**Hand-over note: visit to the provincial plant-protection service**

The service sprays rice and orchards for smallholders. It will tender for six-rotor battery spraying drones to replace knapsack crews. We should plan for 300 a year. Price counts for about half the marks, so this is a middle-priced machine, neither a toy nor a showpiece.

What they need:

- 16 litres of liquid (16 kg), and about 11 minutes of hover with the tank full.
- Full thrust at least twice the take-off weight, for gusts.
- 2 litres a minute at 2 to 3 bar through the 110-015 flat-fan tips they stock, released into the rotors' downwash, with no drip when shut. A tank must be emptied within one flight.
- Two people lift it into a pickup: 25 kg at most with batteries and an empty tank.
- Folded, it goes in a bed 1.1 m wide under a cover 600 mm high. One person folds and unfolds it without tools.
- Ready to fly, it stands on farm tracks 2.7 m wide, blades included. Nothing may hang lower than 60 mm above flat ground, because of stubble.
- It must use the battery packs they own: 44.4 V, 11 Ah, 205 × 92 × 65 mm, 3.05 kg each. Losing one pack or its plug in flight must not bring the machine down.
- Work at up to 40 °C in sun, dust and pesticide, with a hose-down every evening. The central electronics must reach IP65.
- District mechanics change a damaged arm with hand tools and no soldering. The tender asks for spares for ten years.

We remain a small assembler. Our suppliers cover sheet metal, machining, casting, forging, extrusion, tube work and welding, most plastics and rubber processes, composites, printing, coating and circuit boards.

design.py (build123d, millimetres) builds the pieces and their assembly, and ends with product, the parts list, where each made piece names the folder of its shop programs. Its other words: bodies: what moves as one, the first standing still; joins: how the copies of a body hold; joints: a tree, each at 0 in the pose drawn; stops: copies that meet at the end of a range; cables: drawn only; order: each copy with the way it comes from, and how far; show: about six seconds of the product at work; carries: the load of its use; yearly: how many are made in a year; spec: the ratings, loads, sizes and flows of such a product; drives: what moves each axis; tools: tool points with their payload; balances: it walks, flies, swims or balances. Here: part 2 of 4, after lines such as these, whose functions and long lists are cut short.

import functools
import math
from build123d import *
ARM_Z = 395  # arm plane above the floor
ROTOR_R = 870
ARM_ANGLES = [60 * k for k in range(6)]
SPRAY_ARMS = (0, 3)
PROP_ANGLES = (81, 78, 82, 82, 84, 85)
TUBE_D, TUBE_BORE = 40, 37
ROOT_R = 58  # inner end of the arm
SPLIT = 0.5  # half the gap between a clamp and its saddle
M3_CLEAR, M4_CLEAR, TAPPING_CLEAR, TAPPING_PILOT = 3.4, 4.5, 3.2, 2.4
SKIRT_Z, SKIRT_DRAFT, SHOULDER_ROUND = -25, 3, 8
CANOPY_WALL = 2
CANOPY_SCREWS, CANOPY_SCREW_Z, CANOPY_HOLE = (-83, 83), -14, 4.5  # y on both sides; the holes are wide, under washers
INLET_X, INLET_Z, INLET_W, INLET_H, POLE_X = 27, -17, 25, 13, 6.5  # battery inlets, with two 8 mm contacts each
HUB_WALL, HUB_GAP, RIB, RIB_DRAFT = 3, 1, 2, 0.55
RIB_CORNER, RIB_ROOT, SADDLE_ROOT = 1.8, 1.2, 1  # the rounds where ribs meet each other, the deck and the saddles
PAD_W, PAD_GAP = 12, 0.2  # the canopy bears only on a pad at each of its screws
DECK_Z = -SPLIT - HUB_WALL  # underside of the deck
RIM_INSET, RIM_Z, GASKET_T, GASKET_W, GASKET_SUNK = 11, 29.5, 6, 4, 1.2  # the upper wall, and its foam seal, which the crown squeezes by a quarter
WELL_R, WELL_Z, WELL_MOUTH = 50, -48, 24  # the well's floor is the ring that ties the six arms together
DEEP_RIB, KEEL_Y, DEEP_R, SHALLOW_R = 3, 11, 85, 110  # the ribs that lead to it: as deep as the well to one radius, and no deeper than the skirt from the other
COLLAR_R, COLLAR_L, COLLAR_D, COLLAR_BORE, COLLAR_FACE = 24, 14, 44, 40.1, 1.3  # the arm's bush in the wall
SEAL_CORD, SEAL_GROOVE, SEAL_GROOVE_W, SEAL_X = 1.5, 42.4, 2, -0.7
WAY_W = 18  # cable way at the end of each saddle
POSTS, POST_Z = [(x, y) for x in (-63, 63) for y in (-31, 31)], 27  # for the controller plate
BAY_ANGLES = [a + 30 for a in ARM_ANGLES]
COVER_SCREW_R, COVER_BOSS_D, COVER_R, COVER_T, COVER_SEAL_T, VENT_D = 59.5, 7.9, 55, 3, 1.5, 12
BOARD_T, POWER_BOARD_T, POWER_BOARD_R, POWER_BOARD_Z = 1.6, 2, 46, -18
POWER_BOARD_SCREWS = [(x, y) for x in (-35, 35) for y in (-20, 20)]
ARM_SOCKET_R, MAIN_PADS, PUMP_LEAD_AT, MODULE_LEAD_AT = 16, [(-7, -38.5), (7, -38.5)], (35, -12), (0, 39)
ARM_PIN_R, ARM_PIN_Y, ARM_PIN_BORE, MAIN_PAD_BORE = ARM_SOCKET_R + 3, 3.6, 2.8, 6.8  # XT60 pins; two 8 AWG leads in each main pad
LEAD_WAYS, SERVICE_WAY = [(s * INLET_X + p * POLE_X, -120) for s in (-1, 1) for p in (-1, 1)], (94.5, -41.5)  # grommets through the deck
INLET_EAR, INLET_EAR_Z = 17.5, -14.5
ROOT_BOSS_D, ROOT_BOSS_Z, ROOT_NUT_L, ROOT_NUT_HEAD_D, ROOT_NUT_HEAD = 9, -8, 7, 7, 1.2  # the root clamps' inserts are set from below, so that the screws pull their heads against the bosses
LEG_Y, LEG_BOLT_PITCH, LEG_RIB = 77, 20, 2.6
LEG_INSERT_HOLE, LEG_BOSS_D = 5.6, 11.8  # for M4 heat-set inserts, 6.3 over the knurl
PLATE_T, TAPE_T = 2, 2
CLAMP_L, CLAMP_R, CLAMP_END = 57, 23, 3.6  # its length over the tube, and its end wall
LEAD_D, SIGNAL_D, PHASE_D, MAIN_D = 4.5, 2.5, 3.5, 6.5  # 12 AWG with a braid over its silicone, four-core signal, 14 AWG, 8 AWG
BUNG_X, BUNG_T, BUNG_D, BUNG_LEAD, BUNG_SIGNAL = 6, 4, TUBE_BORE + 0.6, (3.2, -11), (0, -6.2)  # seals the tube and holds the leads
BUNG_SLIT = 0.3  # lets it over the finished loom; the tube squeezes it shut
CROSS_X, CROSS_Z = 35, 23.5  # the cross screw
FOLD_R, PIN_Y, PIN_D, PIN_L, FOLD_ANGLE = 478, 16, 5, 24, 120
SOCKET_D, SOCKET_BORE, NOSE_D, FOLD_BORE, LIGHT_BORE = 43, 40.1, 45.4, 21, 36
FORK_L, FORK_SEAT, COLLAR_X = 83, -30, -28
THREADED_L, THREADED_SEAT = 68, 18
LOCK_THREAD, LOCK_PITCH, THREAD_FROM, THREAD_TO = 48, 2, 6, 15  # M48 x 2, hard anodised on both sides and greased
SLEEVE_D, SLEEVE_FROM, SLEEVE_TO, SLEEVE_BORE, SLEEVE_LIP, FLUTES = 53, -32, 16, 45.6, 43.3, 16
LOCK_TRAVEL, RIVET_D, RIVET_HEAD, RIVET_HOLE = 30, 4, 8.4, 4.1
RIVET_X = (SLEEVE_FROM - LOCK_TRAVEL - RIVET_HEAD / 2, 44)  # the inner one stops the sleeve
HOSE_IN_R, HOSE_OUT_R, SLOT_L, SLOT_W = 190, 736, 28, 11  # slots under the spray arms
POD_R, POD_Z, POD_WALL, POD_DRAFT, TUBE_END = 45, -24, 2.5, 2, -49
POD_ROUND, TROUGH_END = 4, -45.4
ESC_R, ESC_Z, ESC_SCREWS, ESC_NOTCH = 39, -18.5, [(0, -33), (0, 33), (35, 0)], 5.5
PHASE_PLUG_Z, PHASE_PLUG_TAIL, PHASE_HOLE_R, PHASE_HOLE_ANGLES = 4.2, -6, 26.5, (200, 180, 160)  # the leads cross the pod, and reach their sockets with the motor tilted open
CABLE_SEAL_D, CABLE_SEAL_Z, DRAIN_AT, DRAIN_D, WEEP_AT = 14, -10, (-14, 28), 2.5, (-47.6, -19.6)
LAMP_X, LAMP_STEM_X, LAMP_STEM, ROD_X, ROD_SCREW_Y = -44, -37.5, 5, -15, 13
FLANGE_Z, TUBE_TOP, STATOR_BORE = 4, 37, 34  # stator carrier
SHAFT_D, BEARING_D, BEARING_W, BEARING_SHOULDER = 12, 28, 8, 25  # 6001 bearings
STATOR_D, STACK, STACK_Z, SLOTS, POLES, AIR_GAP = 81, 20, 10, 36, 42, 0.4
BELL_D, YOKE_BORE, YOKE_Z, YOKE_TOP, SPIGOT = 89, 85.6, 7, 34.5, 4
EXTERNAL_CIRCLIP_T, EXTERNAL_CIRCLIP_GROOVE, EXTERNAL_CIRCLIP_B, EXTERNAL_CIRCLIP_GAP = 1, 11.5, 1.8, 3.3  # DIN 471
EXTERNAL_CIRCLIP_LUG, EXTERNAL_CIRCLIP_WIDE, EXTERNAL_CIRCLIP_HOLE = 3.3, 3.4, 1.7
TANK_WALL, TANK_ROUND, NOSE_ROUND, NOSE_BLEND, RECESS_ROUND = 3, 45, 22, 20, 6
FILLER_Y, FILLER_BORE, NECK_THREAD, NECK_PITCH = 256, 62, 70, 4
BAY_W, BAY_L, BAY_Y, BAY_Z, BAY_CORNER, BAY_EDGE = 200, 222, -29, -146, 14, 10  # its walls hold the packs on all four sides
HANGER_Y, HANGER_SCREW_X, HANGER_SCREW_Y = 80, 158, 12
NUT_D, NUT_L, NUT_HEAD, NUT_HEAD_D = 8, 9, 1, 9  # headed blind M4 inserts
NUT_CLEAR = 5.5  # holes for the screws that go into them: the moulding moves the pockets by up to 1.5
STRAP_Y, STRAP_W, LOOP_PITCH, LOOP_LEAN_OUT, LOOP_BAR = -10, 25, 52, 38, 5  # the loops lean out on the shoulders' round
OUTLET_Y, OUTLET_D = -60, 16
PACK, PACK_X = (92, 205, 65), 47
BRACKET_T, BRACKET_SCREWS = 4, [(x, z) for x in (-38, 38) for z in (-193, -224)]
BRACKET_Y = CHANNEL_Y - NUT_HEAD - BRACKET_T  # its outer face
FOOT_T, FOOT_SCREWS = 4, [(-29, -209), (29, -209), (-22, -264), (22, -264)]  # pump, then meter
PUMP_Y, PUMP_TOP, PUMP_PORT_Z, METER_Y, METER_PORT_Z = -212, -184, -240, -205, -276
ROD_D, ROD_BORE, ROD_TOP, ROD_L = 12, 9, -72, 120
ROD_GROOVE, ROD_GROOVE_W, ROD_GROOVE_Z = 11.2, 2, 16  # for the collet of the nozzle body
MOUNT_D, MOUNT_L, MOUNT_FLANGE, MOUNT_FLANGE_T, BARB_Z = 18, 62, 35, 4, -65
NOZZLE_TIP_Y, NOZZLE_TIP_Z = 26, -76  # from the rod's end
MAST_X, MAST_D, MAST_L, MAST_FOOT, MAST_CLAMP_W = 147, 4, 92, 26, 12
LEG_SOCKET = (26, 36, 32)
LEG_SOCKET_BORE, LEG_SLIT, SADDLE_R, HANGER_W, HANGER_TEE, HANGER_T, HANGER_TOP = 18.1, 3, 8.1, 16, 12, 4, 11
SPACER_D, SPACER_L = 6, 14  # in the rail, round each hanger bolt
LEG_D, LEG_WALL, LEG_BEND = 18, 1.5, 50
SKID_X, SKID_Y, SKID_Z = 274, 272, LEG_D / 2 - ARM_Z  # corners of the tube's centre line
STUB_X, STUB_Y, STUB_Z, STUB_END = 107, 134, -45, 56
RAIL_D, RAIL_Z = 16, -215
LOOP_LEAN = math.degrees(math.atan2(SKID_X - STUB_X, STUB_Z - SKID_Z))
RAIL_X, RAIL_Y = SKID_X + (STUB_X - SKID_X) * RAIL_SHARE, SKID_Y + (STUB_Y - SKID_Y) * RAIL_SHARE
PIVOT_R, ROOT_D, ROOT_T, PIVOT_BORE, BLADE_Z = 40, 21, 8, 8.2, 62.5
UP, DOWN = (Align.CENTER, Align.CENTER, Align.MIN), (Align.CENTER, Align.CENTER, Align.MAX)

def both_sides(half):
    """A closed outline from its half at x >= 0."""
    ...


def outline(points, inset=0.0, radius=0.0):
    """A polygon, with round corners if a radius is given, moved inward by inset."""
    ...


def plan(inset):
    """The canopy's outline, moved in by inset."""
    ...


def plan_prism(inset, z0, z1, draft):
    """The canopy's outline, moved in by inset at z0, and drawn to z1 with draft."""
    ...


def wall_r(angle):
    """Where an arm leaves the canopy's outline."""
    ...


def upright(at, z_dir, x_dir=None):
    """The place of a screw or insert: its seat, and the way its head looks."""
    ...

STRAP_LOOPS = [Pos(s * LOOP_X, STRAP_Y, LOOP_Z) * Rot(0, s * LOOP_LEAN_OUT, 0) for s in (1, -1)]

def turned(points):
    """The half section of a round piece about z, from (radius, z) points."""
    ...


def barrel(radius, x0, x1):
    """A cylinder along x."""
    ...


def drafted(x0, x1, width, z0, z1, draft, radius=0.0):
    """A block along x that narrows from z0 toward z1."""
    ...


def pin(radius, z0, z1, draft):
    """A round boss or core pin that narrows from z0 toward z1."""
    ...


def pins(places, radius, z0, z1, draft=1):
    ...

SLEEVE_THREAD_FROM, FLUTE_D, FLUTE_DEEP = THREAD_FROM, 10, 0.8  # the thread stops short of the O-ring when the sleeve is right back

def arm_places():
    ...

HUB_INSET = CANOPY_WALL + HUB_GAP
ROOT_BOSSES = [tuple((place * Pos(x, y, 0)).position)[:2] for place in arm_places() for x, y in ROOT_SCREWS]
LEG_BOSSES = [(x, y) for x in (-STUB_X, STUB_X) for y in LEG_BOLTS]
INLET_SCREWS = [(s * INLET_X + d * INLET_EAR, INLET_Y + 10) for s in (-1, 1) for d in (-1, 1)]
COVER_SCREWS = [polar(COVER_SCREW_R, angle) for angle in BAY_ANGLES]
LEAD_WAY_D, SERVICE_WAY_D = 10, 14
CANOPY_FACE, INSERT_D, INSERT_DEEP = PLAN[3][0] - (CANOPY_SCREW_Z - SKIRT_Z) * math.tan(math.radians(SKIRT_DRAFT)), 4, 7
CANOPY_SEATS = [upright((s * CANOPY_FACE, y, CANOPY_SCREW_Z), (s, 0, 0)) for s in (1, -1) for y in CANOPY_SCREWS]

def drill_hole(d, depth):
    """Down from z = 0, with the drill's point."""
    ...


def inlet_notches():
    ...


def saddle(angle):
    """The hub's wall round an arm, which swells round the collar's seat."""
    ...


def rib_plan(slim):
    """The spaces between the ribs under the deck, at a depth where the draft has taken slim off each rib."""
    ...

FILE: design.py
def hub_pockets():
    """What the core leaves hollow under the deck, with every corner round. One quarter is drawn, and mirrored."""
    foot, pockets = WELL_Z - 1, []
    for space in rib_plan(2 * (DECK_Z - foot) * math.tan(math.radians(RIB_DRAFT))):
        middle = space.center()
        if min(middle.X, middle.Y) < -1:
            continue
        with BuildPart() as pocket:
            with BuildSketch(Plane.XY.offset(foot)):
                add(space)
                offset(amount=-RIB_CORNER, kind=Kind.INTERSECTION)
                offset(amount=RIB_CORNER, kind=Kind.ARC)
            extrude(amount=DECK_Z - foot, taper=RIB_DRAFT)
            fillet(pocket.edges().group_by(Axis.Z)[-1], RIB_ROOT)
            add(saddle(ARM_ANGLES[math.degrees(math.atan2(middle.Y, middle.X)) > BAY_ANGLES[0]]), mode=Mode.SUBTRACT)
            if pocket.edges(Select.NEW):
                fillet(pocket.edges(Select.NEW), SADDLE_ROOT)
        pair = [pocket.part, pocket.part.mirror(Plane.XZ)] if middle.Y > 1 else [pocket.part]
        pockets += pair + [Rot(0, 0, 180) * half for half in pair]
    return pockets


@functools.cache
def make_hub_frame(drilled=True):
    pockets = hub_pockets()
    with BuildPart() as rim:
        add(plan_prism(RIM_INSET - 1.7, -SPLIT - 1, RIM_Z, 1))
        add(plan_prism(RIM_INSET + 1.2, RIM_Z, -SPLIT - 2, 1), mode=Mode.SUBTRACT)
    with BuildPart() as well:
        add(pin(WELL_R, -SPLIT, WELL_Z + HUB_WALL, 1))
        fillet(well.edges().group_by(Axis.Z)[0], RIB_CORNER)
        add(pin(WELL_MOUTH, WELL_Z + HUB_WALL, WELL_Z, 3))
    with BuildPart() as hub:
        add(plan_prism(HUB_INSET, SKIRT_Z, -SPLIT, SKIRT_DRAFT))
        add(rim.part)
        fillet(hub.edges(Select.NEW), RIB_ROOT)
        add(make_round([(0, SKIRT_Z), (SHALLOW_R, SKIRT_Z), (DEEP_R, WELL_Z), (0, WELL_Z)]))
        add(pockets, mode=Mode.SUBTRACT)
        pads = [Pos(0, y, 0) * drafted(-150, 150, PAD_W, SKIRT_Z, CANOPY_SCREW_Z + PAD_W / 2, 2) & plan_prism(CANOPY_WALL + PAD_GAP, SKIRT_Z, 0, SKIRT_DRAFT) - plan_prism(HUB_INSET + 1, SKIRT_Z, 0, SKIRT_DRAFT)
                for y in CANOPY_SCREWS]
        add([*pads, *pins(ROOT_BOSSES, ROOT_BOSS_D / 2, DECK_Z + 1, ROOT_BOSS_Z), *pins(INLET_SCREWS, 3.4, DECK_Z, INLET_EAR_Z), *pins(POSTS, 3.8, -SPLIT, POST_Z)])
        troughs = [Rot(0, 0, a) * (barrel(d / 2, 0, 200) & drafted(x0, x1, 60, 0, -30, 0.6)) - pin(WELL_R + HUB_WALL, -30, 0, 0.6)  # on each side of the upper wall
                   for a in ARM_ANGLES for d, x0, x1 in ((TUBE_D, 40, wall_r(a) - COLLAR_L - 1), (COLLAR_D - 1.5, wall_r(a) - RIM_INSET + 1.9, 190),
                                                         (COLLAR_D + 0.8, wall_r(a) - COLLAR_L - 2.2, wall_r(a) - RIM_INSET - 1.9))]  # the drill runs out in the last
        ways = [place * drafted(WELL_R - 5, ROOT_R + 2, WAY_W, 0, -17, 2) for place in arm_places()]
        add([well.part, *troughs, *ways, *inlet_notches()], mode=Mode.SUBTRACT)
        add(pins(POWER_BOARD_SCREWS, 3.7, WELL_Z + 1, POWER_BOARD_Z))
        inserts = pins(ROOT_BOSSES, INSERT_D / 2, 0, ROOT_BOSS_Z, 0) + pins(LEG_BOSSES, LEG_INSERT_HOLE / 2, SKIRT_Z, SKIRT_Z + 8.5, 0) + pins(LEG_BOSSES, LEG_INSERT_HOLE / 2 - 0.15, SKIRT_Z + 8, DECK_Z + 0.5, 1)
        pilots = [hole for places, z, deep in ((COVER_SCREWS, WELL_Z, 12), (INLET_SCREWS, INLET_EAR_Z, 10), (POSTS, POST_Z, -12), (POWER_BOARD_SCREWS, POWER_BOARD_Z, -8.5)) for hole in pins(places, TAPPING_PILOT / 2, z, z + deep, 0.5)]
        cores = pins(POSTS, 1.9, DECK_Z, POST_Z - 14) + pins(COVER_SCREWS, 2.1, -SPLIT, WELL_Z + 14, 0.7) + pins(POWER_BOARD_SCREWS, 1.8, WELL_Z, POWER_BOARD_Z - 11)
        add([*inserts, *pilots, *cores, *pins(LEAD_WAYS, LEAD_WAY_D / 2, 0, -5, 0), *pins([SERVICE_WAY], SERVICE_WAY_D / 2, 0, -5, 0)], mode=Mode.SUBTRACT)
        if drilled:
            add([Rot(0, 0, a) * upright((wall_r(a), 0, 0), X) * drill_hole(COLLAR_D, COLLAR_L) for a in ARM_ANGLES], mode=Mode.SUBTRACT)
            add([place * drill_hole(INSERT_D, INSERT_DEEP) for place in CANOPY_SEATS], mode=Mode.SUBTRACT)
    return hub.part


COLLAR_END, COLLAR_BACK, COLLAR_SPIGOT = 1 - COLLAR_L, 0.1 - HUB_INSET, COLLAR_D - 0.15  # room for the glue
COLLAR_OUTSIDE = [(COLLAR_SPIGOT / 2 - 0.5, COLLAR_END), (COLLAR_SPIGOT / 2, COLLAR_END + 0.5), (COLLAR_SPIGOT / 2, COLLAR_BACK), (COLLAR_R, COLLAR_BACK), (COLLAR_R, COLLAR_FACE)]


def make_arm_collar():
    """z runs out along the arm from the canopy's outline."""
    with BuildPart() as collar:
        revolve(turned([(COLLAR_BORE / 2, COLLAR_END), *COLLAR_OUTSIDE, (COLLAR_BORE / 2 + 0.4, COLLAR_FACE), (COLLAR_BORE / 2, COLLAR_FACE - 0.4)]), Axis.Z)
        with Locations((0, 0, SEAL_X)):
            Cylinder(SEAL_GROOVE / 2, SEAL_GROOVE_W, mode=Mode.SUBTRACT)
    return collar.part


def make_arm_bung():
    """Flat in XY, with y up."""
    with BuildPart() as bung:
        with BuildSketch():
            Circle(BUNG_D / 2)
            with Locations(BUNG_LEAD, (-BUNG_LEAD[0], BUNG_LEAD[1])):
                Circle(LEAD_D / 2, mode=Mode.SUBTRACT)
            with Locations(BUNG_SIGNAL):
                Circle(SIGNAL_D / 2, mode=Mode.SUBTRACT)
            slit = [(BUNG_D / 2, BUNG_LEAD[1]), BUNG_LEAD, BUNG_SIGNAL, (-BUNG_LEAD[0], BUNG_LEAD[1])]
            for start, end in zip(slit, slit[1:]):
                SlotArc(Edge.make_line(start, end), BUNG_SLIT, mode=Mode.SUBTRACT)
        extrude(amount=BUNG_T)
    return bung.part


def make_canopy_gasket():
    with BuildPart() as gasket:
        with BuildSketch():
            add(plan(RIM_INSET - GASKET_W / 2))
            add(plan(RIM_INSET + GASKET_W / 2), mode=Mode.SUBTRACT)
        extrude(amount=GASKET_T)
    return gasket.part


def cover_outline(mouth):
    with BuildSketch() as shape:
        Circle(COVER_R)
        with Locations(*COVER_SCREWS):
            Circle(6)
        fillet([v for v in shape.vertices() if abs(math.hypot(v.X, v.Y) - COVER_R) < 0.01 and abs(v.Y) > 1], 4)
        Circle(mouth, mode=Mode.SUBTRACT)
        with Locations(*COVER_SCREWS):
            Circle(M3_CLEAR / 2, mode=Mode.SUBTRACT)
    return shape.sketch


def make_lower_cover():
    with BuildPart() as cover:
        extrude(cover_outline(VENT_D / 2), COVER_T)
    return cover.part


def make_cover_gasket():
    with BuildPart() as gasket:
        extrude(cover_outline(WELL_MOUTH + 6), COVER_SEAL_T)
    return gasket.part


def make_controller_plate():
    with BuildPart() as plate:
        with BuildSketch():
            RectangleRounded(2 * POSTS[-1][0] + 12, 2 * POSTS[-1][1] + 12, 6)
            with GridLocations(84, 1, 2, 1):
                RectangleRounded(26, 52, 5, mode=Mode.SUBTRACT)  # the signal leads come up here
            with Locations(*POSTS):
                Circle(M3_CLEAR / 2, mode=Mode.SUBTRACT)
        extrude(amount=PLATE_T)
    return plate.part


def make_power_board():
    with BuildPart() as board:
        with BuildSketch():
            Circle(POWER_BOARD_R)
            with Locations(*POWER_BOARD_SCREWS):
                Circle(3.2 / 2, mode=Mode.SUBTRACT)
            with Locations(*MAIN_PADS):
                Circle(MAIN_PAD_BORE / 2, mode=Mode.SUBTRACT)
            with PolarLocations(ARM_PIN_R, 6):
                with GridLocations(1, 2 * ARM_PIN_Y, 1, 2):
                    Circle(ARM_PIN_BORE / 2, mode=Mode.SUBTRACT)
        extrude(amount=POWER_BOARD_T)
    return board.part


# ---------------------------------------------------------------- small metal pieces
def make_leg_socket():
    """The stub's axis is y."""
    width, length, height = LEG_SOCKET
    top = SKIRT_Z - STUB_Z
    with BuildPart() as socket:
        with BuildSketch(Plane.XZ) as end:
            with Locations((0, top - height / 2)):
                Rectangle(width, height)
            chamfer(end.vertices().group_by(Axis.Y)[0], 6)
            Circle(LEG_SOCKET_BORE / 2, mode=Mode.SUBTRACT)
            Rectangle(width, LEG_SLIT, align=(Align.MAX, Align.CENTER), mode=Mode.SUBTRACT)  # lets the bolts close it on the stub
        extrude(amount=length / 2, both=True)
        with GridLocations(1, LEG_BOLT_PITCH, 1, 2):
            Hole(M4_CLEAR / 2)
    return socket.part


HANGER_REACH = HANGER_SCREW_X - RAIL_X
SPACER_TOP = math.sqrt((RAIL_D / 2 - LEG_WALL) ** 2 - (SPACER_D / 2) ** 2)


def make_tank_hanger():
    """The rail's axis is y; the tank lies toward -x."""
    with BuildPart() as hanger:
        with BuildSketch(Plane.XY.offset(HANGER_TOP)) as tee:
            with Locations((HANGER_REACH / 2, 0)):
                Rectangle(-HANGER_REACH, HANGER_W)
            with Locations((HANGER_REACH, 0)):
                SlotCenterToCenter(2 * HANGER_SCREW_Y, HANGER_TEE, rotation=90)
            fillet([v for v in tee.vertices() if abs(abs(v.Y) - HANGER_W / 2) < 0.01 and v.X < -1], 3.5)
        extrude(amount=-HANGER_T)
        with Locations((0, 0, HANGER_TOP)):
            Box(2 * SADDLE_R + 6, HANGER_W, HANGER_TOP + 5, align=DOWN)
        with BuildSketch(Plane.XZ):
            Circle(SADDLE_R)
            Rectangle(2 * SADDLE_R, 10, align=(Align.CENTER, Align.MAX))
        extrude(amount=HANGER_W, both=True, mode=Mode.SUBTRACT)
        Hole(M4_CLEAR / 2)
        with Locations((HANGER_REACH, -HANGER_SCREW_Y), (HANGER_REACH, HANGER_SCREW_Y)):
            Hole(NUT_CLEAR / 2)
    return hanger.part


def make_pump_bracket():
    """Flat in XY, with y the height under the arm plane."""
    with BuildPart() as bracket:
        with BuildSketch() as plate:
            Polygon(*both_sides([(30, -272), (30, -233), (46, -233), (46, -184)]), align=None)
            fillet(plate.vertices(), 3)
            with Locations((0, -192)):
                SlotOverall(50, 7, mode=Mode.SUBTRACT)
            with Locations((0, -235)):
                RectangleRounded(34, 36, 5, mode=Mode.SUBTRACT)
            with Locations(*BRACKET_SCREWS):
                Circle(NUT_CLEAR / 2, mode=Mode.SUBTRACT)
            with Locations(*FOOT_SCREWS):
                Circle(4 / 2, mode=Mode.SUBTRACT)
        extrude(amount=BRACKET_T)
    return bracket.part


MAST_TOP, MAST_LUG_Z, MAST_LUG_W, MAST_SLIT = 34, -27.5, 14, 2.5


def make_mast_clamp():
    """Round the arm, whose axis is z; y is up."""
    with BuildPart() as clamp:
        with BuildSketch() as shape:
            Circle(CLAMP_R)
            Rectangle(10, MAST_TOP, align=(Align.CENTER, Align.MIN))
            Rectangle(MAST_LUG_W, 4.5 - MAST_LUG_Z, align=(Align.CENTER, Align.MAX))
            fillet([v for v in shape.vertices() if abs(math.hypot(v.X, v.Y) - CLAMP_R) < 0.01 and abs(v.Y) > 1], 3.5)
            Circle(TUBE_D / 2, mode=Mode.SUBTRACT)
            Rectangle(MAST_SLIT + 1, 40, align=(Align.CENTER, Align.MAX), mode=Mode.SUBTRACT)
        extrude(amount=MAST_CLAMP_W / 2, both=True)
        with Locations(upright((0, MAST_FOOT, 0), (0, 1, 0))):
            Cylinder(MAST_D / 2 + 0.05, 20, align=UP, mode=Mode.SUBTRACT)
        with Locations(upright((0, MAST_LUG_Z, 0), (1, 0, 0))):
            Cylinder(M3_CLEAR / 2, 10, align=UP, mode=Mode.SUBTRACT)
            Cylinder(3 / 2, 10, align=DOWN, mode=Mode.SUBTRACT)
    return clamp.part


MOUNT_BORE, MOUNT_SEAT, BARB_FLAT = 6, ROD_D + 0.1, 8
MOUNT_PROFILE = [(0, 0), (MOUNT_FLANGE / 2, 0), (MOUNT_FLANGE / 2, -MOUNT_FLANGE_T), (MOUNT_D / 2, -MOUNT_FLANGE_T), (MOUNT_D / 2, 10 - MOUNT_L), (MOUNT_D / 2 - 1.5, -MOUNT_L),
                 (MOUNT_SEAT / 2, -MOUNT_L), (MOUNT_SEAT / 2, ROD_TOP - POD_Z), (MOUNT_BORE / 2, ROD_TOP - POD_Z), (MOUNT_BORE / 2, BARB_Z - POD_Z + 5), (0, BARB_Z - POD_Z + 6.8)]


def make_rod_mount():
    with BuildPart() as mount:
        revolve(turned(MOUNT_PROFILE), Axis.Z)
        with GridLocations(1, 2 * ROD_SCREW_Y, 1, 2):
            Hole(M3_CLEAR / 2)
        with Locations(upright((-BARB_FLAT, 0, BARB_Z - POD_Z), (-1, 0, 0))):
            Cylinder(10 / 2, 5, align=UP, mode=Mode.SUBTRACT)  # spot face for the barb's seal
            Cylinder(6 / 2, BARB_FLAT, align=DOWN, mode=Mode.SUBTRACT)  # M6
    return mount.part


def make_drop_rod():
    with BuildPart() as rod:
        with BuildSketch():
            Circle(ROD_D / 2)
            Circle(ROD_BORE / 2, mode=Mode.SUBTRACT)
        extrude(amount=-ROD_L)
        chamfer(rod.edges().group_by(Axis.Z)[0].sort_by(SortBy.RADIUS)[-1], 0.6)
        add(make_ring(ROD_GROOVE, ROD_D + 1, ROD_GROOVE_Z - ROD_L, ROD_GROOVE_Z + ROD_GROOVE_W - ROD_L), mode=Mode.SUBTRACT)
    return rod.part


# ================================================================ bought parts
SCREW_HEADS = {"ISO4762": {3: (5.5, 3, 2.5), 4: (7, 4, 3)}, "ISO7380": {3: (5.7, 1.65, 2), 4: (7.6, 2.2, 2.5), 5: (9.5, 2.75, 3)}}  # across, high, key


def make_screw(kind, d, length):
    across, high, key = SCREW_HEADS[kind][d]
    with BuildPart() as screw:
        crown = [(across / 2, high - 0.3), (across / 2 - 0.3, high)] if kind == "ISO4762" else [(across / 2, 0.3), (0.4 * across, 0.7 * high), (0.65 * key, high)]
        revolve(turned([(0, -length), (d / 2 - 0.4, -length), (d / 2, 0.4 - length), (d / 2, 0), (across / 2, 0), *crown, (0, high)]), Axis.Z)
        with BuildSketch(Plane.XY.offset(high)):
            RegularPolygon(key / 2, 6, major_radius=False)
        extrude(amount=-0.55 * high, mode=Mode.SUBTRACT)
    return screw.part


def make_tapping_screw(length=9.5):
    with BuildPart() as screw:
        revolve(turned([(0, -length), (0.3, -length), (1.45, 2.3 - length), (1.45, 0), (2.75, 0), (2.75, 1.4), (1.8, 2.4), (0, 2.4)]), Axis.Z)
        with Locations((0, 0, 2.4)):
            Box(2.4, 0.7, 1.4, align=DOWN, mode=Mode.SUBTRACT)
            Box(0.7, 2.4, 1.4, align=DOWN, mode=Mode.SUBTRACT)
    return screw.part


def make_ring(bore, outside, z0, z1):
    with BuildPart() as ring:
        with BuildSketch(Plane.XY.offset(z0)):
            Circle(outside / 2)
            Circle(bore / 2, mode=Mode.SUBTRACT)
        extrude(amount=z1 - z0)
    return ring.part


def make_round(points):
    with BuildPart() as piece:
        revolve(turned(points), Axis.Z)
    return piece.part


def make_block(size, radius=2):
    with BuildPart() as block:
        with BuildSketch():
            RectangleRounded(size[0], size[1], radius)
        extrude(amount=size[2])
    return block.part


def make_o_ring(bore, cord):
    with BuildPart() as ring:
        Torus((bore + cord) / 2, cord / 2)
    return ring.part


def make_lock_nut():
    with BuildPart() as nut:
        with BuildSketch():
            RegularPolygon(7 / 2, 6, major_radius=False)
        extrude(amount=3.2)
        Cylinder(3.3, 5, align=UP)
        Hole(4 / 2)
    return nut.part


def make_rivet():
    """As set."""
    grip = (SOCKET_D - TUBE_BORE) / 2 + 0.25
    return make_round([(0, -grip - 4), (2.1, -grip - 4), (2.9, -grip - 1.6), (RIVET_D / 2, -grip), (RIVET_D / 2, 0), (RIVET_HEAD / 2, 0), (RIVET_HEAD / 2, 0.6), (2.7, 1.4), (1.2, 1.7), (1.2, 0.6), (0, 0.6)])


def make_external_circlip_ring():
    inner = EXTERNAL_CIRCLIP_GROOVE / 2  # it sits on the groove's floor
    across = EXTERNAL_CIRCLIP_GAP / 2 + EXTERNAL_CIRCLIP_WIDE / 2  # from the middle to a plier hole
    with BuildPart() as ring:
        with BuildSketch() as flat:
            with Locations((0, 0.2 * EXTERNAL_CIRCLIP_B)):
                Circle(inner + 0.8 * EXTERNAL_CIRCLIP_B)  # off centre: the ring thins towards its lugs
            with Locations((-across, -0.6 * inner), (across, -0.6 * inner)):
                Rectangle(EXTERNAL_CIRCLIP_WIDE, inner + EXTERNAL_CIRCLIP_LUG, align=(Align.CENTER, Align.MAX))
            Circle(inner + EXTERNAL_CIRCLIP_LUG, mode=Mode.INTERSECT)
            Circle(inner, mode=Mode.SUBTRACT)
            Rectangle(EXTERNAL_CIRCLIP_GAP, inner + 2 * EXTERNAL_CIRCLIP_LUG, align=(Align.CENTER, Align.MAX), mode=Mode.SUBTRACT)
            fillet(flat.vertices(), 0.15 * EXTERNAL_CIRCLIP_B)
            down = math.sqrt((inner + EXTERNAL_CIRCLIP_LUG - EXTERNAL_CIRCLIP_HOLE) ** 2 - across**2)
            with Locations((-across, -down), (across, -down)):
                Circle(EXTERNAL_CIRCLIP_HOLE / 2, mode=Mode.SUBTRACT)  # for the pliers
        extrude(amount=EXTERNAL_CIRCLIP_T)
    return ring.part


def make_bearing_outer():
    """With its balls and seals."""
    return make_round([(8.6, 0.3), (11.9, 0.3), (11.9, 0), (BEARING_D / 2, 0), (BEARING_D / 2, BEARING_W), (11.9, BEARING_W), (11.9, BEARING_W - 0.3), (8.6, BEARING_W - 0.3)])


def make_stator():
    with BuildPart() as stator:
        with BuildSketch(Plane.XY.offset(STACK_Z)):
            Circle(STATOR_D / 2)
            Circle(STATOR_BORE / 2, mode=Mode.SUBTRACT)
            with PolarLocations(STATOR_D / 2, SLOTS, 5):
                Rectangle(20, 1.2, mode=Mode.SUBTRACT)  # between the teeth
            with PolarLocations(23, 8):
                Circle(3.6, mode=Mode.SUBTRACT)
        extrude(amount=STACK)
        with BuildSketch(Plane.XY.offset(STACK_Z - 3.5)):  # the coils' heads
            with PolarLocations(33.8, SLOTS):
                Rectangle(10, 4)
        extrude(amount=STACK + 7)
    return stator.part


def make_magnet_set():
    with BuildPart() as magnets:
        with BuildSketch(Plane.XY.offset(STACK_Z)):
            Circle(YOKE_BORE / 2 - 0.03)
            Circle(YOKE_BORE / 2 - 0.4, mode=Mode.SUBTRACT)  # the cage that spaces them
            with PolarLocations(STATOR_D / 2 + AIR_GAP, POLES):
                Rectangle(1.7, 5, align=(Align.MIN, Align.CENTER))
        extrude(amount=STACK)
    return magnets.part


def make_carbon_tube(length, holes, slot=None):
    """Along x; holes: (x, diameter) on top; slot: x of the hose's way underneath."""
    with BuildPart() as tube:
        with BuildSketch(Plane.YZ):
            Circle(TUBE_D / 2)
            Circle(TUBE_BORE / 2, mode=Mode.SUBTRACT)
        extrude(amount=length)
        for x, d in holes:
            with Locations((x, 0, 0)):
                Cylinder(d / 2, TUBE_D, align=UP, mode=Mode.SUBTRACT)
        if slot:
            with BuildSketch():
                with Locations((slot, 0)):
                    SlotOverall(SLOT_L, SLOT_W)
            extrude(amount=-TUBE_D, mode=Mode.SUBTRACT)
    return tube.part


INNER_L, OUTER_R = FOLD_R + FORK_SEAT - ROOT_R, FOLD_R + THREADED_SEAT
OUTER_L = ROTOR_R + TUBE_END - OUTER_R
INNER_HOLES = [(CROSS_X, 3.2), (FOLD_R + RIVET_X[0] - ROOT_R, RIVET_HOLE)]
OUTER_HOLES = [(OUTER_L - CROSS_X, 3.2), (FOLD_R + RIVET_X[1] - OUTER_R, RIVET_HOLE)]


def make_lamp():
    with BuildPart() as lamp:
        with BuildSketch(Plane.XZ):
            with BuildLine():
                Polyline((10, -4), (10, 0), (0, 0), (0, -12))
                ThreePointArc((0, -12), (6.5, -9.7), (10, -4))
            make_face()
        revolve(axis=Axis.Z)
        with Locations((LAMP_STEM_X - LAMP_X, 0)):
            Cylinder(LAMP_STEM / 2 - 0.05, POD_WALL, align=UP)
    return lamp.part


def make_cable_seal():
    """In the pod's coordinates."""
    with BuildPart() as seal:
        with BuildSketch(Plane.YZ.offset(TROUGH_END - 1)):
            with Locations((0, CABLE_SEAL_Z)):
                Circle(CABLE_SEAL_D / 2 + 0.4)
            with Locations(BUNG_LEAD, (-BUNG_LEAD[0], BUNG_LEAD[1])):
                Circle(LEAD_D / 2, mode=Mode.SUBTRACT)
            with Locations(BUNG_SIGNAL):
                Circle(SIGNAL_D / 2, mode=Mode.SUBTRACT)
        extrude(amount=5)
    return seal.part


def make_phase_plug():
    """An angled board socket with its plug; the lead leaves along -x."""
    with BuildPart() as plug:
        Cylinder(2, PHASE_PLUG_Z, align=UP)
        add(Pos(0, 0, PHASE_PLUG_Z) * barrel(2.25, PHASE_PLUG_TAIL, 9))
    return plug.part


def make_grommet(hole, wall, *ways):
    """ways: x, y and diameter of each cable that it closes on."""
    rim = hole / 2 + 1.2
    with BuildPart() as grommet:
        revolve(turned([(0, 1.5), (rim, 1.5), (rim, 0), (hole / 2, 0), (hole / 2, -wall), (rim, -wall), (rim, -wall - 1.5), (0, -wall - 1.5)]), Axis.Z)
        for x, y, d in ways:
            with Locations((x, y)):
                Hole(d / 2)
    return grommet.part


def make_slot_grommet():
    """Lines the hose's slot under a tube along x."""
    def prism(inset):
        return extrude(SlotOverall(SLOT_L - 2 * inset, SLOT_W - 2 * inset, mode=Mode.PRIVATE), -TUBE_D, mode=Mode.PRIVATE)

    def shell(grow):
        return barrel(TUBE_D / 2 + grow, -SLOT_L, SLOT_L) - barrel(TUBE_BORE / 2 - grow, -SLOT_L, SLOT_L)

    lips, wall, way_through = prism(-1.2) & shell(0.8), shell(0) - prism(0), prism(1)
    with BuildPart() as grommet:
        add(lips)
        add([wall, way_through], mode=Mode.SUBTRACT)
    return grommet.part


def make_inlet():
    """Panel socket of the QS8 size; it mates toward -y."""
    with BuildPart() as inlet:
        Box(INLET_W, 20, INLET_H, align=(Align.CENTER, Align.MIN, Align.CENTER))
        with Locations((0, 10, INLET_EAR_Z - INLET_Z)):
            Box(2 * INLET_EAR + 7, 8, 2.5, align=DOWN)
            with GridLocations(2 * INLET_EAR, 1, 2, 1):
                Hole(TAPPING_CLEAR / 2, 10)
        Box(INLET_W - 3, 10, INLET_H - 3, align=(Align.CENTER, Align.MIN, Align.CENTER), mode=Mode.SUBTRACT)
    return inlet.part


def make_inlet_plug():
    with BuildPart() as plug:
        Box(INLET_W, 26, INLET_H, align=(Align.CENTER, Align.MAX, Align.CENTER))
        chamfer(plug.edges().filter_by(Axis.Y), 2)
        Box(INLET_W - 2.94, 10, INLET_H - 2.94, align=(Align.CENTER, Align.MIN, Align.CENTER))  # grips in the socket
    return plug.part


def make_arm_connector():
    """XT60 board socket with its plug; the leads leave along +x."""
    with BuildPart() as pair:
        Box(17, 15.5, 8.3, align=(Align.MIN, Align.CENTER, Align.MIN))
        chamfer(pair.edges().filter_by(Axis.X).group_by(Axis.Y)[0], 2)  # the key
        with Locations((17, 0, 0.3)):
            Box(9, 14, 7.7, align=(Align.MIN, Align.CENTER, Align.MIN))
    return pair.part


def make_module(size):
    with BuildPart() as module:
        add(make_block(size, 4))
        chamfer(module.edges().group_by(Axis.Z)[-1], 1.5)
    return module.part


def make_tank_insert():
    return make_round([(2, NUT_HEAD), (NUT_HEAD_D / 2, NUT_HEAD), (NUT_HEAD_D / 2, 0), (NUT_D / 2, 0), (NUT_D / 2, -NUT_L), (0, -NUT_L), (0, 1.3 - NUT_L), (2, 1.3 - NUT_L)])


def make_clamp_insert():
    """Its closed head lies under z = 0."""
    return make_round([(0, -ROOT_NUT_HEAD), (ROOT_NUT_HEAD_D / 2, -ROOT_NUT_HEAD), (ROOT_NUT_HEAD_D / 2, 0), (INSERT_D / 2, 0), (INSERT_D / 2, ROOT_NUT_L), (1.5, ROOT_NUT_L), (1.5, 0), (0, 0)])


def make_pack():
    with BuildPart() as pack:
        Box(*PACK, align=UP)
        fillet(pack.edges().filter_by(Axis.Y), 4)
    return pack.part


LOOP_HEIGHT = NUT_HEAD + 5
STRAP_EYE = (STRAP_LOOPS[0] * Pos(0, 0, LOOP_HEIGHT)).position


def make_strap_loop():
    with BuildPart() as loop:
        with GridLocations(1, LOOP_PITCH, 1, 2):
            Cylinder(5, 2, align=UP)
        with GridLocations(1, STRAP_W + 10, 1, 2):
            Box(LOOP_BAR + 1, 8, 2, align=UP)
        with GridLocations(1, STRAP_W + 6, 1, 2):
            Box(LOOP_BAR + 1, 4, 8, align=UP)
        with Locations((0, 0, LOOP_HEIGHT - NUT_HEAD)):
            Cylinder(LOOP_BAR / 2, STRAP_W + 4, rotation=(90, 0, 0))
        with GridLocations(1, LOOP_PITCH, 1, 2):
            Hole(NUT_CLEAR / 2)
    return loop.part


def make_strap():
    edge, top, (x, z) = PACK_X + PACK[0] / 2, BAY_Z + PACK[2], (STRAP_EYE.X, STRAP_EYE.Z)
    under = [(edge - 2, top - 0.3), (x + 1.5, z + 2)]
    with BuildPart() as strap:
        with BuildSketch(Plane.XZ):
            add(outline([(-a, b) for a, b in under[::-1]] + under + [(a + 1, b + 1.2) for a, b in under[::-1]] + [(-a - 1, b + 1.2) for a, b in under]))
            with Locations((-x, z), (x, z)):
                Circle(LOOP_BAR / 2 + 1.2)
                Circle(LOOP_BAR / 2, mode=Mode.SUBTRACT)
        extrude(amount=STRAP_W / 2, both=True)
    return strap.part


def foot_plate(y, z, screw_x, high):
    """The foot of the pump or the meter, whose middle is y behind the bracket."""
    with BuildPart() as foot:
        with Locations((0, y, z)):
            Box(2 * screw_x + 9, FOOT_T, high, align=(Align.CENTER, Align.MAX, Align.CENTER))
            Box(24, 16, high - 2, align=(Align.CENTER, Align.MAX, Align.CENTER))
            with GridLocations(2 * screw_x, 1, 2, 1):
                Cylinder(M4_CLEAR / 2, 10, rotation=(90, 0, 0), mode=Mode.SUBTRACT)
    return foot.part

def make_pump():
    """Motor above, diaphragm head below; the origin is the middle of its top."""
    port = PUMP_PORT_Z - PUMP_TOP
    with BuildPart() as pump:
        with BuildSketch():
            RectangleRounded(46, 46, 14)
        extrude(amount=-16)
        fillet(pump.edges().group_by(Axis.Z)[-1], 4)
        revolve(turned([(0, -16), (24, -16), (24, -38), (31, -38), (31, -46), (27, -47), (27, -64), (21, -66), (20, -74), (0, -74)]), Axis.Z)
        with Locations((0, 0, -38)):
            with PolarLocations(27.6, 6, 30):
                Cylinder(2.6, 2, align=UP)  # heads of the screws that hold the head on
        add(foot_plate(BRACKET_Y - PUMP_Y, FOOT_SCREWS[0][1] - PUMP_TOP, FOOT_SCREWS[1][0], 16))
        with Locations((0, 0, port)):
            for side, hose in ((-1, 12), (1, 8)):  # push-in ports
                Cylinder(hose / 2 + 2.5, 44, rotation=(0, side * 90, 0), align=UP)
                with Locations((side * 28, 0, 0)):
                    Cylinder(hose / 2 + 0.05, 16, rotation=(0, side * 90, 0), align=UP, mode=Mode.SUBTRACT)
            Cylinder(3, 88, rotation=(0, 90, 0), mode=Mode.SUBTRACT)
        revolve(turned([(0, 0), (2.55, 0), (2.55, -10), (19.5, -10), (19.5, -30), (2.55, -30), (2.55, -36), (14, -36), (14, -47), (0, -47)]), Axis.Z, mode=Mode.SUBTRACT)
    return pump.part


def make_pump_rotor():
    with BuildPart() as rotor:
        revolve(turned([(0, 1.5), (2.5, 1.5), (2.5, -10.05), (19, -10.05), (19, -29.95), (2.5, -29.95), (2.5, -38), (0, -38)]), Axis.Z)
        with Locations((1.5, 0, -38)):
            Cylinder(10, 7, align=DOWN)  # the eccentric that rocks the diaphragm
    return rotor.part


def make_flow_meter():
    with BuildPart() as meter:
        Cylinder(18, 22)
        fillet(meter.edges().filter_by(GeomType.CIRCLE), 3)
        add(foot_plate(BRACKET_Y - METER_Y, FOOT_SCREWS[2][1] - METER_PORT_Z, FOOT_SCREWS[3][0], 10))
        Cylinder(6.5, 60, rotation=(0, 90, 0))
        Cylinder(4.05, 60, rotation=(0, 90, 0), mode=Mode.SUBTRACT)
    return meter.part


def make_push_fitting(branch):
    """Push-in union or tee for 8 mm hose, along z."""
    with BuildPart() as fitting:
        revolve(turned([(0, -20), (6, -20), (6, -17), (7, -17), (7, -5), (5.5, -3), (5.5, 3), (7, 5), (7, 17), (6, 17), (6, 20), (0, 20)]), Axis.Z)
        if branch:
            Cylinder(6.5, 20, rotation=(-90, 0, 0), align=UP)
            Cylinder(4.02, 20, rotation=(-90, 0, 0), align=UP, mode=Mode.SUBTRACT)
        Hole(4.05)
    return fitting.part


OUTLET_DROP = 14


def make_outlet():
    with BuildPart() as outlet:
        revolve(turned([(0, TANK_WALL), (OUTLET_D / 2, TANK_WALL), (OUTLET_D / 2, 0), (15, 0), (15, -3), (9, -3), (9, -OUTLET_DROP - 8), (0, -OUTLET_DROP - 8)]), Axis.Z)
        with Locations(upright((0, 0, -OUTLET_DROP), (-1, 0, 0))):
            Cylinder(7.8, 32, align=UP)
            Cylinder(4, 32, align=UP, mode=Mode.SUBTRACT)
            with Locations((0, 0, 16)):
                Cylinder(6.05, 16, align=UP, mode=Mode.SUBTRACT)
        with Locations((0, 0, -OUTLET_DROP - 5)):
            Cylinder(5, 30, align=UP, mode=Mode.SUBTRACT)
    return outlet.part


NECK_H = 24


def make_filler_cap():
    with BuildPart() as cap:
        revolve(turned([(NECK_THREAD / 2, -14), (44, -14), (44, 4), (40, 9), (12, 10), (10, 14), (1, 14), (1, 7), (28, 6), (28, 0), (NECK_THREAD / 2, 0)]), Axis.Z)  # vented in the middle
        with PolarLocations(49, 12):
            Cylinder(7.5, 40, mode=Mode.SUBTRACT)
    return cap.part


def make_strainer():
    with BuildPart() as strainer:
        revolve(turned([(0, -52), (22, -52), (26.9, -2), (30, -2), (30, 0), (25.5, 0), (20.7, -50.6), (0, -50.6)]), Axis.Z)
        with Locations((0, 0, -52)):
            with PolarLocations(12, 6):
                Cylinder(5, 4, mode=Mode.SUBTRACT)  # gauze windows
    return strainer.part


def make_nozzle_body():
    """The origin is the rod's end; the anti-drip valve looks toward -x."""
    bar = NOZZLE_TIP_Z + 14
    with BuildPart() as body:
        revolve(turned([(ROD_D / 2 + 0.3, 20), (8.5, 20), (8.5, 15), (10, 15), (10, 11), (8.5, 11), (8.5, 0), (12, -3), (12, -24), (9, -27), (9, -33), (14, -33), (14, -46), (10, -49), (10, bar), (0, bar), (0, 0),
                        (ROD_D / 2, 0), (ROD_D / 2, ROD_GROOVE_Z + 0.05), (ROD_GROOVE / 2 + 0.05, ROD_GROOVE_Z + 0.05), (ROD_GROOVE / 2 + 0.05, ROD_GROOVE_Z + 0.6), (ROD_D / 2, ROD_GROOVE_Z + ROD_GROOVE_W)]), Axis.Z)
        with Locations(upright((0, 0, -13), (-1, 0, 0))):
            add(make_round([(0, 0), (9, 0), (9, 16), (14, 16), (14, 30), (8, 32), (8, 41), (0, 41)]))
        with Locations((0, 0, bar)):
            Cylinder(8, 2 * NOZZLE_TIP_Y, rotation=(90, 0, 0))
            with GridLocations(1, 2 * NOZZLE_TIP_Y, 1, 2):
                Cylinder(9, 18)
                with Locations((0, 0, -9)):
                    Cylinder(8, 11, align=DOWN)
                Cylinder(3.5, 20, align=DOWN, mode=Mode.SUBTRACT)
            Cylinder(3, 2 * NOZZLE_TIP_Y, rotation=(90, 0, 0), mode=Mode.SUBTRACT)
        Cylinder(3.5, -bar, align=DOWN, mode=Mode.SUBTRACT)
    return body.part


def make_nozzle_cap():
    with BuildPart() as cap:
        revolve(turned([(8, 4), (12, 4), (12, -9), (8, -15), (5, -21), (0.6, -21), (3.5, -12), (3.5, -6), (8, -6)]), Axis.Z)
        with Locations((-12, 0, -2), (12, 0, -2)):
            Box(6, 4, 12)  # wings
    return cap.part


def make_cable_tie():
    """Round a leg on z, and the hose and leads beside it, toward +x."""
    def bundle(grow):
        with BuildSketch(mode=Mode.PRIVATE) as hull:
            Circle(LEG_D / 2 + grow)
            with Locations((LEG_D / 2 + 0.2, 0)):
                Circle(LEG_D / 2 + grow)
            Rectangle(LEG_D / 2 + 0.2, LEG_D + 2 * grow, align=(Align.MIN, Align.CENTER))
        return hull.sketch

    with BuildPart() as tie:
        with BuildSketch():
            add(bundle(1.1))
            with Locations((LEG_D + 1, 0)):
                Rectangle(4, 5, align=(Align.MIN, Align.CENTER))
                Rectangle(14, 1.1, align=(Align.MIN, Align.CENTER))
            add(bundle(0), mode=Mode.SUBTRACT)
        extrude(amount=3.6 / 2, both=True)
    return tie.part


# ================================================================ where everything sits
HUB = Pos(0, 0, ARM_Z)
ARMS = [HUB * place for place in arm_places()]
PODS = [arm * Pos(ROTOR_R, 0, 0) for arm in ARMS]
FOLDS = [arm * Pos(FOLD_R, 0, 0) * Rot(0, 90, 0) for arm in ARMS]
PROPS = [pod * Rot(0, 0, angle) for pod, angle in zip(PODS, PROP_ANGLES)]
PIVOTS = [[prop * Rot(0, 0, half) * Pos(PIVOT_R, 0, 0) for half in (0, 180)] for prop in PROPS]
ROOT_CLAMPS = [arm * Pos(ROOT_R, 0, 0) for arm in ARMS]
POD_CLAMPS = [pod * Pos(TUBE_END, 0, 0) * Rot(0, 0, 180) for pod in PODS]
PLAIN_ARMS = [k for k in range(6) if k not in SPRAY_ARMS]
RODS = [PODS[k] * Pos(ROD_X, 0, 0) for k in SPRAY_ARMS]
SIDES = [HUB * Rot(0, 0, angle) for angle in (0, 180)]
LEANING, FLIP = Rot(0, -90 - LOOP_LEAN, 0), Rot(180, 0, 0)
HANGERS = [side * Pos(RAIL_X, y, RAIL_Z) for side in SIDES for y in (-HANGER_Y, HANGER_Y)]
LEG_SOCKETS = [side * Pos(STUB_X, y, STUB_Z) for side in SIDES for y in (-LEG_Y, LEG_Y)]
MAST_CLAMP = ARMS[0] * Pos(MAST_X, 0, 0) * Rot(0, 0, 90) * Rot(90, 0, 0)
COVER_Z = WELL_Z - 0.8 * COVER_SEAL_T - COVER_T
BULLET_L = 42
BULLETS = [HUB * upright(at, (0, 0.4, 0.9)) for at in ((-48, -230, -58), (36, -236, -58), (-61, -228, -60), (23, -232, -60))]  # red, then black
FUSE_Y, PACK_LEAD_Z, FUSE = -160, -118, (13, 42, 9)  # in the plus lead of each pack
# The fuses, the bullet plugs, the tee and the unions hang in their leads and hoses.
TEE = HUB * Pos(-76, METER_Y, -290) * Rot(0, 55, 0)
UNIONS = [ARMS[k] * Pos(798, 0, -52) * Rot(0, 112, 0) for k in SPRAY_ARMS]


def on_leg(side, z):
    """On the rear leg of that side at height z: z along the leg, x toward its hose."""
    share = (z - SKID_Z) / (STUB_Z - SKID_Z)
    way = Vector(side * (STUB_X - SKID_X), SKID_Y - STUB_Y, STUB_Z - SKID_Z)
    inward = Vector(-side, -0.7, 0)
    return HUB * upright(Vector(side * SKID_X, -SKID_Y, SKID_Z) + way * share, way, inward - way * (inward.dot(way) / way.dot(way)))


TIES = [on_leg(side, -160) for side in (1, -1)]


def at(place, x=0.0, y=0.0, z=0.0):
    return [round(v, 2) for v in (place * Pos(x, y, z)).position]


def way(place, x, y, z):
    return [round(v, 4) for v in ((place * Pos(x, y, z)).position - place.position).normalized()]


def of(name, k, each=1):
    """The copies of a piece that belong to number k."""
    return [f"{name}-{k * each + i + 1}" for i in range(each)]


def every(name, count):
    return of(name, 0, count)


def one(name, k):
    return f"{name}-{k + 1}"


def tube(kind, k):
    return one(f"Spray {kind} tube", SPRAY_ARMS.index(k)) if k in SPRAY_ARMS else one(f"{kind.capitalize()} tube", PLAIN_ARMS.index(k))


def blades(k):
    return of("Blade CCW" if k % 2 else "Blade CW", k // 2, 2)


# ================================================================ pieces
BLACK, ANODISED, GUNMETAL, FLAKE = "black paint", "black anodised", "#333b47 hard anodised", "black zinc flake"
AL, STRONG_AL, CAST = "aluminium 6061-T6", "aluminium 7075-T6", "aluminium A380"


def made(name, material, finish, **more):
    return {name: {"folder": name.lower().replace(" ", "_"), "material": material, "finish": finish, **more}}


def bought(name, what, material=None, finish=None, grams=None, **more):
    return {name: {"bought": what, **{k: v for k, v in dict(material=material, finish=finish, grams=grams).items() if v}, **more}}


def thread(male, d, pitch, z0, z1):
    return [{"male": male, "d": d, "pitch": pitch, "from": [0, 0, z0], "to": [0, 0, z1]}]


CARBON = dict(material="carbon fibre epoxy", finish="#39424f plastic")
MOTOR = "frameless outrunner motor 8120, 100 KV, 36 slots, 42 poles, 48 V, 2.4 N m, 5.5 N m peak, sensorless"
PUMP = "brushless motor 48 V 60 W with driver and diaphragm pump head, 5 l/min, push-in 12 and 8 mm"
PIECES = (
    made("Hub frame", "PA6-GF30", "black plastic") | made("Canopy", "ASA", "#e4edf5 plastic") | made("Lower cover", "ASA", "black plastic")
    | made("Canopy gasket", "foam", "black rubber") | made("Arm bung", "silicone", "black rubber") | made("Cover gasket", "silicone", "black rubber") | made("Arm collar", AL, ANODISED) | made("Controller plate", "aluminium 5052-H32", ANODISED)
    | made("Power board", "FR4", "green") | made("Speed controller", "FR4", "green") | made("Tube clamp", CAST, BLACK) | made("Pod base", CAST, BLACK)
    | made("Fork socket", STRONG_AL, GUNMETAL) | made("Threaded socket", STRONG_AL, GUNMETAL, threads=thread(True, LOCK_THREAD, LOCK_PITCH, THREAD_FROM, THREAD_TO))
    | made("Lock sleeve", AL, "black hard anodised", threads=thread(False, LOCK_THREAD, LOCK_PITCH, SLEEVE_THREAD_FROM, SLEEVE_TO))
    | made("Stator carrier", AL, ANODISED) | made("Bell cap", AL, ANODISED) | made("Yoke ring", "mild steel S235", BLACK) | made("Rotor shaft", "stainless steel 303", "stainless steel")
    | made("Propeller hub", AL, ANODISED) | made("Propeller plate", AL, ANODISED) | made("Pivot bush", "stainless steel 303", "stainless steel")
    | made("Blade CW", "PA6-GF30", "#35465e plastic") | made("Blade CCW", "PA6-GF30", "#35465e plastic")
    | made("Skid loop", AL, BLACK) | made("Tank rail", AL, BLACK) | made("Leg socket", AL, ANODISED) | made("Tank hanger", AL, ANODISED)
    | made("Tank", "HDPE", "#e3e6ec plastic") | made("Pump bracket", "aluminium 5052-H32", ANODISED) | made("Mast clamp", AL, ANODISED)
    | made("Rod mount", AL, ANODISED) | made("Drop rod", AL, ANODISED)
    | bought("Inner tube", "roll-wrapped carbon tube 40 x 37 x 390", grams=109, **CARBON) | bought("Spray inner tube", "roll-wrapped carbon tube 40 x 37 x 390, slotted", grams=109, **CARBON)
    | bought("Outer tube", "roll-wrapped carbon tube 40 x 37 x 325", grams=91, **CARBON) | bought("Spray outer tube", "roll-wrapped carbon tube 40 x 37 x 325, slotted", grams=91, **CARBON)
    | bought("Stator", MOTOR, "copper on silicon steel", "copper", 410) | bought("Rotor magnets", MOTOR, "neodymium", "nickel", 58)
    | bought("Bearing inner ring", "BEARING 6001") | bought("Bearing outer ring", "BEARING 6001")
    | bought("Shaft shim", "shim ring DIN 988 12 x 18 x 1.5", "stainless steel 304", "stainless steel", 1.7)  # chosen to leave 0.1 of end play
    | bought("Shaft circlip", "shaft circlip DIN 471 12 x 1, groove 11.5 x 1.1", "spring steel", "blackened spring steel", 0.5, flexible=True)
    | bought("Thermal pad", "silicone thermal gap pad 1.5 mm, 6 W/mK", "silicone", "grey rubber", 3.5)
    | bought("Pod lamp", "LED navigation lamp 12 V 1 W, sealed", "PC", "clear", 4)
    | bought("Fold pin", "coiled spring pin ISO 8750 5 x 24, standard duty", "hardened stainless steel 420", "stainless steel", 2.3) | bought("Sleeve O-ring", "ORING 43x1.5", "rubber NBR") | bought("Collar O-ring", "ORING 40x1.5", "rubber NBR")
    | bought("Socket rivet", "sealed closed-end blind rivet 4 x 8, aluminium", "aluminium AlMg3.5", "aluminium", 0.7, set=True)
    | bought("Pivot screw, thread lock", "ISO7380 M5x25", finish=FLAKE)  # 10.9, tightened to 5 N m
    | bought("Blade washer", "PTFE washer 8.2 x 18 x 0.5", "PTFE", "black plastic", 0.25) | bought("Pivot wave spring", "crest-to-crest wave spring 12 x 9, free height 3, 50 N at 1.6", "stainless steel 17-7PH", "blackened steel", 0.3)
    | bought("Clamp screw, thread lock", "ISO4762 M3x12", finish="stainless steel") | bought("Cross screw, thread lock", "ISO7380 M3x6", finish=FLAKE)
    | bought("Carrier screw, thread lock", "ISO4762 M3x12", finish="stainless steel") | bought("Propeller screw, thread lock", "ISO4762 M4x10", finish="stainless steel")
    | bought("Board screw, thread lock", "ISO7380 M3x6", finish="stainless steel") | bought("Mount screw, thread lock", "ISO4762 M3x8", finish="stainless steel")
    | bought("Mast screw, thread lock", "ISO4762 M3x12", finish="stainless steel") | bought("Leg bolt, thread lock", "ISO4762 M4x40", finish="stainless steel")
    | bought("Hanger bolt", "ISO7380 M4x25", finish=FLAKE) | bought("Hanger nut", "ISO10511 M4", finish=FLAKE)
    | bought("Rail spacer", "round spacer M4 x 14, plain, outside 6", "stainless steel 304", "stainless steel", 1.6)
    | bought("Tank screw, thread lock", "ISO7380 M4x10", finish=FLAKE) | bought("Foot screw, thread lock", "ISO7380 M4x8", finish="stainless steel")
    | bought("Hub screw", "TAPPING 2.9x9.5", finish="stainless steel") | bought("Cover screw", "TAPPING 2.9x13", finish="stainless steel")
    | bought("Canopy screw, nylon patch", "ISO7380 M3x6", finish="stainless steel") | bought("Canopy insert", "INSERT M3x3") | bought("Canopy washer", "ISO7089 M3", finish="stainless steel")
    | bought("Clamp insert", "heat-set insert M3 x 7, reverse-headed, blind, 4.6 over the knurl, for a 4 hole", "brass", "brass", 0.7, threads=thread(False, 3, 0.5, ROOT_NUT_L, 0))
    | bought("Leg insert", "heat-set insert M4 x 8, 6.3 over the knurl, for a 5.6 hole", "brass", "brass", 0.8, threads=thread(False, 4, 0.7, 0, -8))
    | bought("Tank insert", "heat-set insert M4 x 9, blind, headed, 8.6 over the knurl, for an 8 hole", "stainless steel 316", "stainless steel", 3.3, threads=thread(False, 4, 0.7, NUT_HEAD, 1.3 - NUT_L))
    | bought("Lead grommet", "rubber grommet for a 10 mm hole, 10 x 6.5, 3 mm panel", "rubber EPDM", "black rubber", 0.6)
    | bought("Service grommet", "rubber grommet for a 14 mm hole, blind, 3 mm panel", "rubber EPDM", "black rubber", 1.5)  # punched for its four cables
    | bought("Slot grommet", "oval rubber grommet for a 28 x 11 slot, 1.5 mm panel", "rubber EPDM", "black rubber", 0.5)
    | bought("Phase grommet", "rubber grommet for a 6 mm hole, 6 x 3.5, 4.5 mm panel", "rubber EPDM", "black rubber", 0.3)
    | bought("Pod grommet", "rubber sealing insert for a 14 mm hole, ways 2 x 4.5 and 2.5, slit", "rubber EPDM", "black rubber", 0.8)
    | bought("Phase plug", "bullet connector pair 3.5 mm, sleeved, angled board socket and plug, 60 A", "brass", "gold", 1.2)
    | bought("Vent plug", "snap-in pressure vent 12 mm, IP67", "PA6", "black plastic", 2)
    | bought("Battery inlet", "panel socket with two 8 mm contacts, 110 A lasting, 200 A peak", "PA6", "#f0b040 plastic", 14)
    | bought("Battery plug", "anti-spark plug with two 8 mm contacts, 110 A lasting, 200 A peak", "PA6", "#f0b040 plastic", 16)
    | bought("Red bullet plug", "AS150 connector pair, red, 150 A lasting, 200 A peak", "PA6", "#c8283c plastic", 12) | bought("Black bullet plug", "AS150 connector pair, black, 150 A lasting, 200 A peak", "PA6", "black plastic", 12)
    | bought("Main fuse", "MIDI fuse 150 A 58 V, slow, bolted in the lead under heat-shrink", "PA6", "light grey plastic", 14)
    | bought("Arm connector", "XT60PW board socket with plug, 60 A", "PA6", "#f0b040 plastic", 8)
    | bought("Flight controller", "flight controller with inertial sensors and barometer, 5 V 3 W", "aluminium", "dark grey paint", 90)
    | bought("Power module", "power module 60 V in, 5 V 3 A out, fused", "aluminium", BLACK, 45) | bought("Radio receiver", "radio receiver 2.4 GHz, 5 V", "ABS", "black plastic", 14)
    | bought("Controller pad", "damping foam tape 2 mm", "foam", "black rubber", 2)
    | bought("Mast", "carbon rod 4 x 92", "carbon fibre epoxy", "black plastic", 2) | bought("Satellite receiver", "GNSS receiver with compass, 5 V", "ASA", "white plastic", 45)
    | bought("Battery pack", "lithium polymer battery 12S 44.4 V 11 Ah, 25 C, with protection and thermistor", "lithium polymer", "#dfe3e9 plastic", 3050)
    | bought("Battery strap", "hook-and-loop strap 25 mm", "fabric", "light grey fabric", 12) | bought("Strap loop", "footman loop for 25 mm webbing", "PA6", "black plastic", 4)
    | bought("Pump", PUMP, "PP and aluminium", "#1c222b plastic", 310) | bought("Pump rotor", PUMP, "steel", "steel", 80)
    | bought("Flow meter", "turbine flow meter 5 V, push-in 8 mm", "acetal (POM)", "black plastic", 35)
    | bought("Hose tee", "push-in tee 8 mm, 10 bar", "PBT", "#1d2340 plastic", 11) | bought("Hose union", "push-in union 8 mm, 10 bar", "PBT", "#1d2340 plastic", 8)
    | bought("Hose tie", "cable tie 3.6 x 140, nylon, 180 N", "PA6", "black plastic", 0.6, flexible=True)
    | bought("Tank outlet", "spin-weld outlet elbow, push-in 12 mm", "HDPE", "black plastic", 9)
    | bought("Filler neck", "spin-weld filler neck 70 x 4", "HDPE", "#e3e6ec plastic", 32, threads=thread(True, NECK_THREAD, NECK_PITCH, NECK_H - 14, NECK_H))
    | bought("Filler cap", "vented tank cap 70 x 4 with seal", "PP", "#1e90e8 plastic", 55, threads=thread(False, NECK_THREAD, NECK_PITCH, -14, 0))
    | bought("Strainer", "filler strainer basket 54 mm", "PP", "white plastic", 12)
    | bought("Hose barb", "hose barb M6 for 8 mm hose, with seal", "stainless steel 316", "blackened steel", 4, threads=thread(True, 6, 1, 0, -4.5))
    | bought("Hose clip", "stepless ear clamp for 8 mm hose", "stainless steel 304", "stainless steel", 0.5)
    | bought("Nozzle body", "twin nozzle body with anti-drip valve, 12 mm push-in inlet", "PP", "black plastic", 48)
    | bought("Nozzle cap", "bayonet nozzle cap with flat fan tip 110-015 and gasket", "acetal (POM)", "#22c08c plastic", 6)
)


# ================================================================ bodies, joints and joins
def outer_arm(k):
    names = [tube("outer", k), one("Socket rivet", 2 * k + 1), one("Arm bung", 6 + k), one("Tube clamp", 6 + k), one("Cross screw, thread lock", 6 + k), *of("Clamp screw, thread lock", 6 + k, 4)]
    names += [one(n, k) for n in ("Threaded socket", "Pod base", "Pod lamp", "Pod grommet", "Thermal pad", "Speed controller", "Stator carrier", "Stator")]
    names += of("Board screw, thread lock", k, len(ESC_SCREWS)) + of("Carrier screw, thread lock", k, 4) + of("Bearing outer ring", k, 2) + of("Phase grommet", k, 3) + of("Phase plug", k, 3)
    if k in SPRAY_ARMS:
        s = SPRAY_ARMS.index(k)
        names += [one(n, s) for n in ("Rod mount", "Drop rod", "Hose barb", "Hose clip", "Hose union", "Nozzle body")] + [one("Slot grommet", 2 * s + 1)]
        names += of("Nozzle cap", s, 2) + of("Mount screw, thread lock", s, 2)
    return names


def rotor(k):
    names = [one(n, k) for n in ("Bell cap", "Yoke ring", "Rotor magnets", "Rotor shaft", "Shaft shim", "Shaft circlip", "Propeller hub", "Propeller plate")]
    return names + of("Bearing inner ring", k, 2) + of("Propeller screw, thread lock", k, 4) + of("Pivot screw, thread lock", k, 2) + of("Pivot bush", k, 2) + of("Pivot wave spring", k, 2) + of("Blade washer", k, 4)


CANOPY_INSERTS, CANOPY_WASHERS, CANOPY_FASTENERS = every("Canopy insert", 4), every("Canopy washer", 4), every("Canopy screw, nylon patch", 4)
BODIES, JOINTS, STOPS, JOINS, DRIVES = {"frame": ["Hub frame-1"]}, [], [], [], []
LOCK_FREE = SLEEVE_TO - THREAD_FROM
LOCK_TURN = 360 * LOCK_FREE / LOCK_PITCH
